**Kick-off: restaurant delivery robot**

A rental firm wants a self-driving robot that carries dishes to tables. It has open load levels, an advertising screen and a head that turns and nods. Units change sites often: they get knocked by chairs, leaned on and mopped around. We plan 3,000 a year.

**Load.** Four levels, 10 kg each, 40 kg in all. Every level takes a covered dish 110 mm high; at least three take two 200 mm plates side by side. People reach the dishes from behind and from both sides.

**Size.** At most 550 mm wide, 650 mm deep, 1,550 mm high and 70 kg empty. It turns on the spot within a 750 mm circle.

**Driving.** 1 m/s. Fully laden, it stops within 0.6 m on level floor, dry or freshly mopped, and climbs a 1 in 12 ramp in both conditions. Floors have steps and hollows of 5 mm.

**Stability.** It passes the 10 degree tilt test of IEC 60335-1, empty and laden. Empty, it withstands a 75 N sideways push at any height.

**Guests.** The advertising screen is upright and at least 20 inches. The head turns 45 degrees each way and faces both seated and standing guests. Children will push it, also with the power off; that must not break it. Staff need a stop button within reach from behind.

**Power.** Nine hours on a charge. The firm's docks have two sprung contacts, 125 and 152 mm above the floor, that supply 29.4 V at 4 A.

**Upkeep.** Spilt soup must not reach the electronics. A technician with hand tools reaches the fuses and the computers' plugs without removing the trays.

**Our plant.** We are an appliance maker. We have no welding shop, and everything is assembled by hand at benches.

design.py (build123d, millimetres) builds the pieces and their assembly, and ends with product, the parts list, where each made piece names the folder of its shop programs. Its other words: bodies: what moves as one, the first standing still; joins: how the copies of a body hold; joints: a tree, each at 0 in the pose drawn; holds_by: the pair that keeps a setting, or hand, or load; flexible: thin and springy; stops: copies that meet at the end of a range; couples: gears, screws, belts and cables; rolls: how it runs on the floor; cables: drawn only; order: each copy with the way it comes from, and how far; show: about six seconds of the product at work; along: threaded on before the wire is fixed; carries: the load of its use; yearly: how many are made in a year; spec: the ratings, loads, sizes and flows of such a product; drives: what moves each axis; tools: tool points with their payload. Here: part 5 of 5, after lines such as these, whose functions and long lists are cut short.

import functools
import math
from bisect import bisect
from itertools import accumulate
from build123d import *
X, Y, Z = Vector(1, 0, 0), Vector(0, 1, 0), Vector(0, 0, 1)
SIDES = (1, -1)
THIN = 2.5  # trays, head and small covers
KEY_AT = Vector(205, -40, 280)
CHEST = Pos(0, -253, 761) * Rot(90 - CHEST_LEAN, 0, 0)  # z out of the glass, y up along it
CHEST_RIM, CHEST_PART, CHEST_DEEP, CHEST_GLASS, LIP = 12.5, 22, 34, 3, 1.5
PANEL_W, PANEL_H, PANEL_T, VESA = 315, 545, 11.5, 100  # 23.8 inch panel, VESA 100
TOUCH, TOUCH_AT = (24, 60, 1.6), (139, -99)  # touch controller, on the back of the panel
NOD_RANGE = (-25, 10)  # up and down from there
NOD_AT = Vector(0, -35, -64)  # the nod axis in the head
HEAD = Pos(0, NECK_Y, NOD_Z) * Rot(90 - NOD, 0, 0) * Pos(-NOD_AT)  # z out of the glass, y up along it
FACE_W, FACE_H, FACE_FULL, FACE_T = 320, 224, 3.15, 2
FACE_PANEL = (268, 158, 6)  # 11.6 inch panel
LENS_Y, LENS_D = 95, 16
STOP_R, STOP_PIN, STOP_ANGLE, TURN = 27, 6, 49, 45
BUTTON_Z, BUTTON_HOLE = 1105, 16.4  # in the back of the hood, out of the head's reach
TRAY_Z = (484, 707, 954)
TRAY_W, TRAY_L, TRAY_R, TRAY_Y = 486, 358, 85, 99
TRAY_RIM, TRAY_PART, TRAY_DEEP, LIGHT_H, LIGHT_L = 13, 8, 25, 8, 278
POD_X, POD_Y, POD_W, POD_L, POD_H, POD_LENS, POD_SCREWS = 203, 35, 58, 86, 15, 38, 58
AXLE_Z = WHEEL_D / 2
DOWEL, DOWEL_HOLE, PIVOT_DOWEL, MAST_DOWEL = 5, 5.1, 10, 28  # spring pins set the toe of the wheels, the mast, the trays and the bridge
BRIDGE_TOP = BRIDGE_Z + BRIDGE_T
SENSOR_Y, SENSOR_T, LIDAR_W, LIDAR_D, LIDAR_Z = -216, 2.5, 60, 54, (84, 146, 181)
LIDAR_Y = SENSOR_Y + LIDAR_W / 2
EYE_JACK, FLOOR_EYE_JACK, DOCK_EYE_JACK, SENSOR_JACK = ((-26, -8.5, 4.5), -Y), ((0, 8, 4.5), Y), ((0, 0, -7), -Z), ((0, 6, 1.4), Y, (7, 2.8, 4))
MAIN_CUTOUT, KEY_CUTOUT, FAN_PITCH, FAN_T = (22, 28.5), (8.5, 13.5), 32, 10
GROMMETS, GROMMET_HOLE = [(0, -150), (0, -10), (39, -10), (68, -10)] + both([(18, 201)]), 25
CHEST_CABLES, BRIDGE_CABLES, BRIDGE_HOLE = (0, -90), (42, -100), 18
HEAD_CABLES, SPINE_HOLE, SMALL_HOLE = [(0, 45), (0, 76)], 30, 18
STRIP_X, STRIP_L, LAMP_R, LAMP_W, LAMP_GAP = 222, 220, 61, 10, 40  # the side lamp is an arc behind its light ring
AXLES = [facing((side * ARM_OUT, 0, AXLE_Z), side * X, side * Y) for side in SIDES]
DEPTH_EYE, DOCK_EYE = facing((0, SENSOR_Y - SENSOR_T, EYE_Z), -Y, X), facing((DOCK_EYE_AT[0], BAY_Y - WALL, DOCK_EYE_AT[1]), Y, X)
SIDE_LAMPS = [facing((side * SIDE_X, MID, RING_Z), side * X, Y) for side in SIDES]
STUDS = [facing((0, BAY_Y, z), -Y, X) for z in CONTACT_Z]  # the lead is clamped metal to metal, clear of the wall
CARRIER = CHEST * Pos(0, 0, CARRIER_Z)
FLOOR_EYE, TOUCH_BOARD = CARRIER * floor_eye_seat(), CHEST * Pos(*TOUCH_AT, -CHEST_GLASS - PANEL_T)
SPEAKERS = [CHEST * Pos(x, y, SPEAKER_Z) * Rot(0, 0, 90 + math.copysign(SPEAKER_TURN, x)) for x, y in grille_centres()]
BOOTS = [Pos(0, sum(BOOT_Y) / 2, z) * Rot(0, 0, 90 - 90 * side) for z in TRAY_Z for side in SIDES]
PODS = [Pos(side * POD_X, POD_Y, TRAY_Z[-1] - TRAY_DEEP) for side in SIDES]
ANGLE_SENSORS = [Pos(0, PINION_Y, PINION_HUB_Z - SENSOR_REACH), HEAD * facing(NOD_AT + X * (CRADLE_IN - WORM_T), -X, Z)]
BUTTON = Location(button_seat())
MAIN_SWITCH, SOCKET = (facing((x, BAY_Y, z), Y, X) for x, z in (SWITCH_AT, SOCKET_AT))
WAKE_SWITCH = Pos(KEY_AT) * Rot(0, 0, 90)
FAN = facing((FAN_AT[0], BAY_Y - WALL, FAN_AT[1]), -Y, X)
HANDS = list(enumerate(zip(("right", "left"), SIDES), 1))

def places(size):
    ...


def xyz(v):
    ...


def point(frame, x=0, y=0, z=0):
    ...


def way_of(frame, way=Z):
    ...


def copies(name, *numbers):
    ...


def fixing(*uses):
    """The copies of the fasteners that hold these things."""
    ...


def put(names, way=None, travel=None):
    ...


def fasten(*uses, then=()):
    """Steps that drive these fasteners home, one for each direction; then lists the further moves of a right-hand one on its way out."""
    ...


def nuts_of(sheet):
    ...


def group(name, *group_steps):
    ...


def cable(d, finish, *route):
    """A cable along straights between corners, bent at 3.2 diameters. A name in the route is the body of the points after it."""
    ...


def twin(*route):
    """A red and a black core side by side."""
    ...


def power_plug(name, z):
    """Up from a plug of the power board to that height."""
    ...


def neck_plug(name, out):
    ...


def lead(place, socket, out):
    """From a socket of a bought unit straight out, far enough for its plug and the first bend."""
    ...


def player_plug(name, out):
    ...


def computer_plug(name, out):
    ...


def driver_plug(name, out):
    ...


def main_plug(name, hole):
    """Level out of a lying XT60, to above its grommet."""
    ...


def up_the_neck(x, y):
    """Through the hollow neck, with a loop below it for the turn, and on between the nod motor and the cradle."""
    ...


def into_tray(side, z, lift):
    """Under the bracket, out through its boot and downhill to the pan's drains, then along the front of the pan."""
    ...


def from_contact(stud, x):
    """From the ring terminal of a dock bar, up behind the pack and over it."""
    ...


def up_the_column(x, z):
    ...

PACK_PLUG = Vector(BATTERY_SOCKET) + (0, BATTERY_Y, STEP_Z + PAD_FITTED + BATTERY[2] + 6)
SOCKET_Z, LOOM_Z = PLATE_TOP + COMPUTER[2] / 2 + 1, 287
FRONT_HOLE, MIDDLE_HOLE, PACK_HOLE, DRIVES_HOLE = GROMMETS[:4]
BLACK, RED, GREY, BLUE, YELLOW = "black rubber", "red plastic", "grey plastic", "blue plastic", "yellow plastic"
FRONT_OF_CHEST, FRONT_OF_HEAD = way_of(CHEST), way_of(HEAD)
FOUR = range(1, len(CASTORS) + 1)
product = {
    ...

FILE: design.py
    # Rails. Pack, 25.9 V: battery -> the power board's main fuse (30 A). Dock bars and socket charge it at 29.4 V, 4 A, each through a fuse (6.3 A) and a diode of its own.
    #   Drives, 25.9 V, 10 A rated, 24 A peak: main fuse -> relay (30 A at 30 V DC) -> wheel driver -> each hub motor (phases, Hall sensors and encoder in one cable).
    #   Switched, 25.9 V: main fuse -> fuse (6.3 A) -> main switch -> the neck rail and converter U1.
    #   Neck, 25.9 V, 1.2 A: fuse (3 A) -> stop button -> neck board; through a switch of the supervisor's and 22 ohms it also precharges the wheel driver before the relay closes.
    #   12 V, 5 A, converter U1: navigation computer (which feeds the lidar and the depth, floor and dock cameras), display computer (both displays, touch controller,
    #     face and tray cameras, speakers), fan, relay coil.
    #   5 V, 1 A, converter U2: side lamps, and the supervisor, which reads the pack, both charge inlets, the stop button and the relay's output, and drives the lamps.
    # Stop button: its first contact takes 12 V off the wheel driver's halt input, so that it brakes at 1.2 m/s2, and off the relay, which a capacitor holds for another second.
    #   Its second contact cuts the neck rail and the precharge. The computers stay on.
    #   A trip of the supervisor, or a live cord in the socket, opens a switch in line with the first contact and holds the precharge off. Bleeders keep idle inlets near 0 V.
    # Neck board: two H-bridges with current limit and current sense for the turn and the nod motor, their encoders and absolute angle sensors, a light channel for each tray;
    #   serial link to the display computer.
    # Navigation computer: CAN to the wheel driver, Ethernet to the lidar and the display computer, USB to its cameras, serial link to the supervisor, and the wake switch.
    # No drive has a friction brake: without power the driver shorts the hub motors, so the robot only creeps on a ramp and can still be pushed aside.
    "cables": [
        cable(7, RED, PACK_PLUG, PACK_PLUG + Z * 39, (PACK_HOLE[0], 130, PACK_PLUG.Z + 39), (*PACK_HOLE, PACK_PLUG.Z + 39), *main_plug("battery", PACK_HOLE)[::-1]),
        cable(7, RED, *main_plug("drives", DRIVES_HOLE), (*DRIVES_HOLE, 178), driver_plug("supply", 50)[1] - Z * 49, *driver_plug("supply", 50)[::-1]),
        cable(5, RED, point(MAIN_SWITCH, -MAIN_CUTOUT[1] / 4, 0, -25), point(MAIN_SWITCH, -MAIN_CUTOUT[1] / 4, 0, -58), (-14, 198, 226), (-14, 198, 291), *power_plug("switch", 291)[::-1]),
        *[cable(3, finish, *route, (x, y, 222), (x, y, 286), *power_plug(plug, 286)[::-1]) for finish, plug, x, y, route in (
            (RED, "dock", 15, 204, from_contact(STUDS[1], 42)), (BLACK, "dock", 17, 197, from_contact(STUDS[0], 47)), (BLACK, "cord", 23, 202, [point(SOCKET, z=-18), point(SOCKET, z=-43)]))],
        cable(3, BLACK, point(FAN, 20, 0, 5), point(FAN, 32, 0, 5), (-19, 207, 212), (-19, 207, 283), (-2, 180, 283), *power_plug("fan", 283)[::-1]),
        *[cable(3, finish, *route, (x, MIDDLE_HOLE[1], z), *driver_plug(name, 20.5)[::-1]) for finish, name, x, z, route in (
            (YELLOW, "halt", 7, 282, power_plug("halt", 282)), (GREY, "can", -7, SOCKET_Z, computer_plug("can", 25)))],
        *[cable(6, BLACK, *driver_plug(f"{hand} motor", 42), (side * 102, -85, 150), f"{hand} arm", (side * 102, -35, 105), (side * 102, 0, AXLE_Z), point(AXLES[k - 1], z=6)) for k, (hand, side) in HANDS],
        cable(4, RED, *power_plug("computer", 291), computer_plug("supply", 29)[1] + Z * 26, *computer_plug("supply", 29)[::-1]),
        cable(3, GREY, *power_plug("link", 286), (60, 213, 286), computer_plug("link", 37)[1] + Z * 21, *computer_plug("link", 37)[::-1]),
        cable(3, BLACK, *lead(DOCK_EYE, DOCK_EYE_JACK, 22), (-24, 201, 222), *computer_plug("dock camera", 25)[::-1]),
        cable(3, BLACK, point(WAKE_SWITCH, KEY_CUTOUT[1] / 4, 0, -19), (KEY_AT.X, -36.6, 249.5), (165, -36.6, 254), (150, 0, 260), (135, 150, 262), (90, 219, 262), *computer_plug("wake", 43)[::-1]),
        cable(4, BLUE, *computer_plug("lidar", 30), (-26, -20, SOCKET_Z), (3, -115, SOCKET_Z), (3, FRONT_HOLE[1], SOCKET_Z), (3, FRONT_HOLE[1], 200), (0, -122, 170),
              (0, -122, LIDAR_Z[1] - 14), (0, LIDAR_Y + LIDAR_W / 2 + 6, LIDAR_Z[1] - 14)),
        cable(3, BLACK, *computer_plug("depth camera", 30), (-33, -20, SOCKET_Z), (-3, -120, SOCKET_Z), (-3, FRONT_HOLE[1], SOCKET_Z), (-3, FRONT_HOLE[1], 200), (-45, -140, 165), (-45, -140, 110),
              (-65, -200, 110), (-65, -223, 110), *lead(DEPTH_EYE, EYE_JACK, 12.5)[::-1]),
        cable(3, BLACK, *computer_plug("floor camera", 25), *up_the_column(-15, 275), point(CHEST, -7, -150, -112), point(CHEST, -7, -96, -112), point(CHEST, -7, -96, -27),
              point(CHEST, 0, -260, -27), *lead(FLOOR_EYE, FLOOR_EYE_JACK, 3)[::-1]),
        *[cable(3, GREY, *lead(SIDE_LAMPS[k - 1], ((LAMP_R, 0, 0), -Z), 20), (side * 170, 20, 222), (side * 2, -4, 222), (side * 2, -4, LOOM_Z + side * 2),
                *power_plug(f"{hand} lamp", LOOM_Z + side * 2)[::-1]) for k, (hand, side) in HANDS],
        cable(5, BLUE, *computer_plug("network", 24), *up_the_column(-27, 281), *player_plug("network", 38)[::-1]),
        cable(4, RED, *power_plug("column", 289), *up_the_column(27, 289), *player_plug("supply", 38)[::-1]),
        cable(4, YELLOW, *power_plug("stop", LOOM_Z), *up_the_column(42, LOOM_Z), (42, -116, 850), (*BRIDGE_CABLES, 1000), (*BRIDGE_CABLES, BUTTON_Z), point(BUTTON, 32, 0, -52),
              point(BUTTON, z=-52), point(BUTTON, z=-28)),
        cable(3, RED, *power_plug("neck", 282), *up_the_column(34, 282), (34, -122, 780), *neck_plug("supply", 45)[::-1]),
        cable(3, GREY, *neck_plug("link", 52), *player_plug("link", 37)[::-1]),
        cable(3, GREY, *neck_plug("turn", 40), (-37, -100, 980), (-37, -100, 1146), (0, -86, 1146), (0, -86, BRIDGE_TOP + 67.4)),
        cable(2, GREY, *neck_plug("turn angle", 35), (30, -84, 1000), lead(ANGLE_SENSORS[0], SENSOR_JACK, 12)[1] + X * 30, *lead(ANGLE_SENSORS[0], SENSOR_JACK, 12)[::-1]),
        cable(5, BLACK, *player_plug("chest", 40), point(CHEST, *CHEST_CABLES, -123), point(CARRIER, *CHEST_CABLES)),
        cable(3, BLACK, *player_plug("touch", 26), point(CHEST, 16, 0, -109), *[point(CHEST, x, TOUCH_AT[1], z) for x, z in ((6, -109), (6, -16.25), (TOUCH_AT[0] - TOUCH[0] / 2 - 3, -16.25))]),
        cable(0.5, "#b8742a plastic", *[point(CHEST, x, TOUCH_AT[1], z) for x, z in ((PANEL_W / 2 + 0.5, -CHEST_GLASS), (PANEL_W / 2 + 0.5, -15.5), (TOUCH_AT[0] + TOUCH[0] / 2, -15.5))]),
        cable(5, BLACK, *player_plug("face", 44), *up_the_neck(3, -1), point(HEAD, *HEAD_CABLES[0], -34), point(HEAD, *HEAD_CABLES[0], -FACE_T - FACE_PANEL[2] - 3)),
        cable(4, GREY, *neck_plug("nod", 40), *up_the_neck(-3, -1), point(HEAD, -9, 30, -36), point(HEAD, -9, 88, -36), point(HEAD, 0, 88, NOD_AT.Z), point(HEAD, 0, NOD_AT.Y + 102, NOD_AT.Z)),
        cable(2, GREY, *neck_plug("nod angle", 35), *up_the_neck(-1, -5), point(HEAD, -13, 20, -36), *lead(ANGLE_SENSORS[1], SENSOR_JACK, 45)[::-1]),
        cable(3, BLACK, *player_plug("face camera", 52), *up_the_neck(0, 4), point(HEAD, 10, 30, -33), point(HEAD, 0, 75, -33), point(HEAD, 0, 75, -12.5), point(HEAD, 0, LENS_Y - 7, -12.5)),
        *[cable(3, BLACK, *player_plug(f"{hand} speaker", 34), point(CHEST, side * 42, 115, -120), (side * 46.5, -100, 1010), (side * 46.5, -100, 1088), point(speaker, z=-34), point(speaker, z=-18))
          for (_, (hand, side)), speaker in zip(HANDS, SPEAKERS)],
        *[core for k, z in enumerate(TRAY_Z) for n, side in enumerate(SIDES, 1) for core in twin(
            *neck_plug(f"light {2 * k + n}", 36 - 6 * k), *into_tray(side, z, 0), *[(side * STRIP_X, y, z + THIN + 2 - TRAY_DEEP) for y in (-34, TRAY_Y - STRIP_L / 2)])],
        *[cable(3, BLACK, *player_plug(f"{hand} pod", 46), *into_tray(side, TRAY_Z[-1], 3), (side * (POD_X + 8), -20, TRAY_Z[-1] - 15), point(pod, z=10), point(pod, z=8 - POD_H))
          for (_, (hand, side)), pod in zip(HANDS, PODS)],
    ],
    "order": [
        put("Chassis-1"), *fasten("pivot dowels"), put("Counterweight-1", -Z, 20), *fasten("counterweight"),
        *[put([f"Castor plate-{k}", f"Castor fork-{k}", f"Castor wheel-{k}"], -Z, 60) for k in FOUR[2:]], *fasten("castors"),
        put(copies("Pivot block", 1, 2), Z, 90), *fasten("pivot blocks"), put(copies("Buffer", 1, 2), Z, 90),
        *[step for k, (hand, side) in HANDS for step in (
            group(f"{hand} drive", put(f"{hand.title()} arm-1"), put(f"Bush-{2 * k - 1}", -X, 15), put(f"Bush-{2 * k}", X, 15), put(f"Buffer-{k + 2}", Z, 70),
                  put([f"Castor plate-{k}", f"Castor fork-{k}", f"Castor wheel-{k}"], -Z, 60), *fasten(f"{hand} castor"),
                  put([f"Hub motor stator-{k}", f"Hub motor rotor-{k}", f"Tyre-{k}"], side * X, 20), *fasten(f"{hand} motor")),
            put(f"@{hand} drive", Z, 120), {"put": copies("Shim ring", 2 * k - 1, 2 * k), "path": [[0, 60, 0], [-side * 60, 0, 0], [0, 0, 120]]},
            put(f"Pivot pin-{k}", -side * X, 60), put(f"E-clip-{k}", Z, 50))],
        put(copies("Battery pad", 1, 2), Z, 150), put("Battery-1", Z, 150), put("Battery strap-1", Z, 150), *fasten("strap"),
        put(copies("Post", 1, 2, 3, 4), Z, 110), *fasten("post feet"),
        group("deck", put("Deck plate-1"), put(copies("Grommet", *range(1, len(GROMMETS) + 1)), Z, 40), put(copies("Post", 5, 6), -Z, 40), *fasten("stop posts"),
              put("Wheel driver-1", -Z, 40), *fasten("driver")),
        put("@deck", Z, 180), *fasten("post heads"),
        put("Navigation computer-1", Z, 40), *fasten("computer", "power standoffs"), put("Power board-1", Z, 40), *fasten("power board"),
        # The nose is built on the bench, where a straight driver reaches the screws of its covers, and comes off as one for the lidar and the depth camera.
        *[group(f"{hand} side", put(f"{hand.title()} side bracket-1"), *fasten(*nuts_of(f"{hand.title()} side bracket-1")), put(f"Side lamp-{k}", side * X, 25),
                put(f"{hand.title()} side cover-1", side * X, 30), *fasten(f"{hand} cover"), put(f"{hand.title()} light ring-1", side * X, 30)) for k, (hand, side) in HANDS],
        group("nose", put("Sensor bracket-1"), *fasten(*nuts_of("Sensor bracket-1")), put("Depth camera-1", -Y, 20), *fasten("depth camera"), put("Lidar-1", Y, 50), *fasten("lidar"),
              put("Skirt-1", -Y, 220), *fasten("skirt"), put("@right side", Y, 130), put("@left side", Y, 130), *fasten("skirt ends"),
              put("Slot liner-1", -Y, 220), *fasten("liner ends"), put("Band-1", -Y, 220), *fasten("band", "band ends")),
        put("@nose", -Y, 300), *fasten("sensor bracket", "side brackets", "liner"),
        # The mast is stacked on the bench: each piece is laid on the one before.
        group("spine", put("Spine-1"), *fasten(*nuts_of("Spine-1")), put("Spine grommet-1", FRONT_OF_CHEST, 15), put("Display computer-1", -FRONT_OF_CHEST, 100),
              *fasten("player", "neck standoffs"), put("Neck board-1", -FRONT_OF_CHEST, 100), *fasten("neck board")),
        group("mast", put("@spine"), *[step for k, (hand, side) in HANDS for step in (
            put(f"Upright-{k}", side * X, 30), put([pin for pin, spot in zip(fixing("mast dowels"), places("Mast dowel")) if side * spot.position.X > 0], side * X, MAST_DOWEL + 6),
            put(copies(f"{hand.title()} tray bracket", 1, 2, 3), side * X, 30), *fasten(f"{hand} brackets"), put(f"{hand.title()} gusset-1", side * X, 30))], *fasten("gusset bolts", "gusset nuts")),
        put("@mast", Z, 60), *fasten("gusset feet", then=[(0, 0, 50), (160, 0, 0)]),
        group("bridge", put("Bridge-1"), *fasten(*nuts_of("Bridge-1")), put(copies("Bridge grommet", 1, 2), Z, 15), put("Neck housing-1", Z, 15), *fasten("housing"),
              put(["Neck bearing outer ring-1", "Neck bearing inner ring-1"], Z, 50), put("Bearing spacer-1", Z, 45),
              put(["Neck bearing outer ring-2", "Neck bearing inner ring-2"], Z, 20), put("Bore circlip-1", Z, 15), put(["Turn motor-1", "Turn motor shaft-1"], Z, 75), *fasten("turn motor"),
              put("Pinion-1", -Z, 25), *fasten("pinion"), put("Magnet-1", -Z, 10)),
        put("@bridge", Z, 60), *fasten("bridge dowels", "bridge bolts", "bridge nuts"),
        put("Waist-1", -Y, 220), *fasten("waist foot", "waist"),
        group("rear", put("Rear shell-1"), put(copies("Contact bar", 1, 2), Y, 40), *fasten("contacts", "studs"), put(copies("Ring terminal", 1, 2), -Y, 15), *fasten("terminals"),
              put("Dock camera-1", -Y, 20), *fasten("dock camera"), put(["Main switch-1", "Main rocker-1"], Y, 60), put("Charge socket-1", Y, 60),
              put("Socket nut-1", -Y, 25), put(["Fan frame-1", "Fan rotor-1"], -Y, 30), *fasten("fan", "fan nuts")),
        put("@rear", Y, 310), *fasten("rear shell", "wings"), put("Bottom rim-1", -Z, 60), *fasten("rim"),
        group("collar", put("Column front-1"), put(copies("Speaker", 1, 2), -FRONT_OF_CHEST, 60), *fasten("speakers")),
        put("@collar", -Y, 140), *fasten("column front"),
        group("chest", put("Chest carrier-1"), put(copies("Chest post", 1, 2, 3, 4), -FRONT_OF_CHEST, 10), *fasten("carrier"), put("Floor camera-1", way_of(FLOOR_EYE), 20), *fasten("floor camera"),
              put("Chest display-1", FRONT_OF_CHEST, 20), *fasten("panel"), put("Touch controller-1", -FRONT_OF_CHEST, 20), put("Chest surround-1", FRONT_OF_CHEST, 30),
              put("Chest glass-1", FRONT_OF_CHEST, 15), put("Chest back-1", -FRONT_OF_CHEST, 45), *fasten("chest back"),
              put(copies("Paw back", 1, 2), -FRONT_OF_CHEST, 45), *fasten("paws"), put(copies("Paw", 1, 2), FRONT_OF_CHEST, 15)),
        put("@chest", FRONT_OF_CHEST, 50), *fasten("chest"),
        *[group(f"{hand} stay", put(f"Hood stay-{k}"), *fasten(*nuts_of(f"Hood stay-{k}"))) for k, (hand, _) in HANDS],
        group("hood", put("Hood-1"), put(["Stop button body-1", "Stop button head-1"], way_of(BUTTON), 40), {"put": ["Stop button nut-1"], "path": [xyz(way_of(BUTTON) * -30), [0, 0, -80]]},
              put("@right stay", -Z, 130), put("@left stay", -Z, 130), *fasten("hood")),
        put("@hood", Z, 110), *fasten("stays", then=[(0, 0, -30), (0, 120, 0)]),
        group("motor cheek", put("Motor cheek-1"), put(["Nod bearing outer ring-1", "Nod bearing inner ring-1"], X, 12), put(["Nod motor-1", "Nod motor shaft-1"], -X, 45), *fasten("nod motor"),
              put("Angle sensor-2", -X, 12), *fasten("nod sensor")),
        group("idle cheek", put("Idle cheek-1"), put(["Nod bearing outer ring-2", "Nod bearing inner ring-2"], -X, 12)),
        group("cradle", put("Head plate-1"), put(copies("Small grommet", 1, 2), FRONT_OF_HEAD, 15), put("Face camera-1", FRONT_OF_HEAD, 15), *fasten("face camera"),
              put("@motor cheek", -FRONT_OF_HEAD, 15), put("@idle cheek", -X, 80), *fasten("head plate")),
        group("face", put("Head surround-1"), put("Face glass-1", FRONT_OF_HEAD, 15), put("Face display-1", -FRONT_OF_HEAD, 45)),
        group("idle hub", put("Idle hub-1"), put("Magnet-2", X, 10)),
        group("head", put("Neck tube-1"), put("Neck shroud-1", Z, 20), put("Yoke-1", Z, 60), *fasten("yoke"), put("@cradle", Z, 120), put("@idle hub", -X, 25), *fasten("idle hub"),
              put("Clutch lining-1", X, 25), put("Nod hub-1", X, 25), *fasten("nod shaft"), put("Disc spring-1", X, 15), put("Disc spring-2", X, 15), put("Clutch cover-1", X, 20), *fasten("clutch"),
              put("Stop pin-2", -X, 20), put("@face", FRONT_OF_HEAD, 50), put("Head back-1", -FRONT_OF_HEAD, 150), *fasten("head back")),
        put("@head", Z, 200),
        group("gear", put("Neck gear-1"), put("Stop pin-1", Z, 20)),
        {"put": ["@gear"], "path": [[0, 0, -36], [0, 160, 0]]}, put("Shaft circlip-1", -Z, 15), *fasten("gear"),
        group("hanger", put("Sensor hanger-1"), put("Angle sensor-1", Z, 12), *fasten("turn sensor")),
        {"put": ["@hanger"], "path": [[0, 0, -22], [0, 120, 0]]}, *fasten("hanger", then=[(0, 0, -30), (0, 120, 0)]),
        put("Column back-1", Y, 300), *fasten("column back"), put(copies("Bracket boot", *range(1, len(BOOTS) + 1)), Y, 270),
        group("deck cover", put("Deck cover-1"), put(["Wake switch-1", "Wake rocker-1"], Z, 50)),
        {"put": ["@deck cover"], "path": [[0, 50, 0], [0, 0, 60], [0, 370, 0]]}, *fasten("deck cover"),  # it comes off alone, for the boards and fuses
        put(copies("Well plug", 1, 2, 3, 4), Z, 20), put("Deck mat-1", Z, 8),
        group("right pod", put("Camera pod-1"), put("Tray camera-1", Z, 25)), group("left pod", put("Camera pod-2"), put("Tray camera-2", Z, 25)),
        # The leads of strips and cameras hang out of the boots, and are plugged in at the pan.
        *[step for k in (3, 2, 1) for step in (
            group(f"pan {k}", put(f"Tray pan-{k}"), put(copies("Light strip", 2 * k - 1, 2 * k), Z, 20), put(copies("Tray light", 2 * k - 1, 2 * k), Z, 15),
                  *([put("@right pod", -Z, 30), put("@left pod", -Z, 30), *fasten("pods")] if k == 3 else [])),
            {"put": [f"Tray-{k}"], "path": [[0, 0, 10], [0, 280, 0]]}, put(f"@pan {k}", -Z, 45), *fasten(f"tray {k}", then=[(0, 0, -30)]), put(f"Tray mat-{k}", Z, 20))],
        group("hatch", put("Hatch-1"), put("Hatch gasket-1", -Y, 50)), put("@hatch", Y, 60), *fasten("hatch"),
    ],
    "show": [
        {"move": {"roll": 500}, "seconds": 1.6},
        {"move": {"head turn": TURN, "head nod": -5}, "seconds": 1},
        {"move": {"head turn": -TURN}, "seconds": 1.6},
        {"move": {"head turn": 0}, "seconds": 0.8},
        {"move": {"head nod": NOD_RANGE[1]}, "seconds": 0.5},
        {"move": {"head nod": NOD_RANGE[0]}, "seconds": 0.8},
        {"move": {"head nod": 0, "roll": 900}, "seconds": 1.2},
    ],
    "spec": {"size": [486, 555, 1399], "grams": 62400, "volts": 25.9, "watts": 60, "run_hours": 9},  # watts: the mean over a shift, with the displays dimmed at rest
}
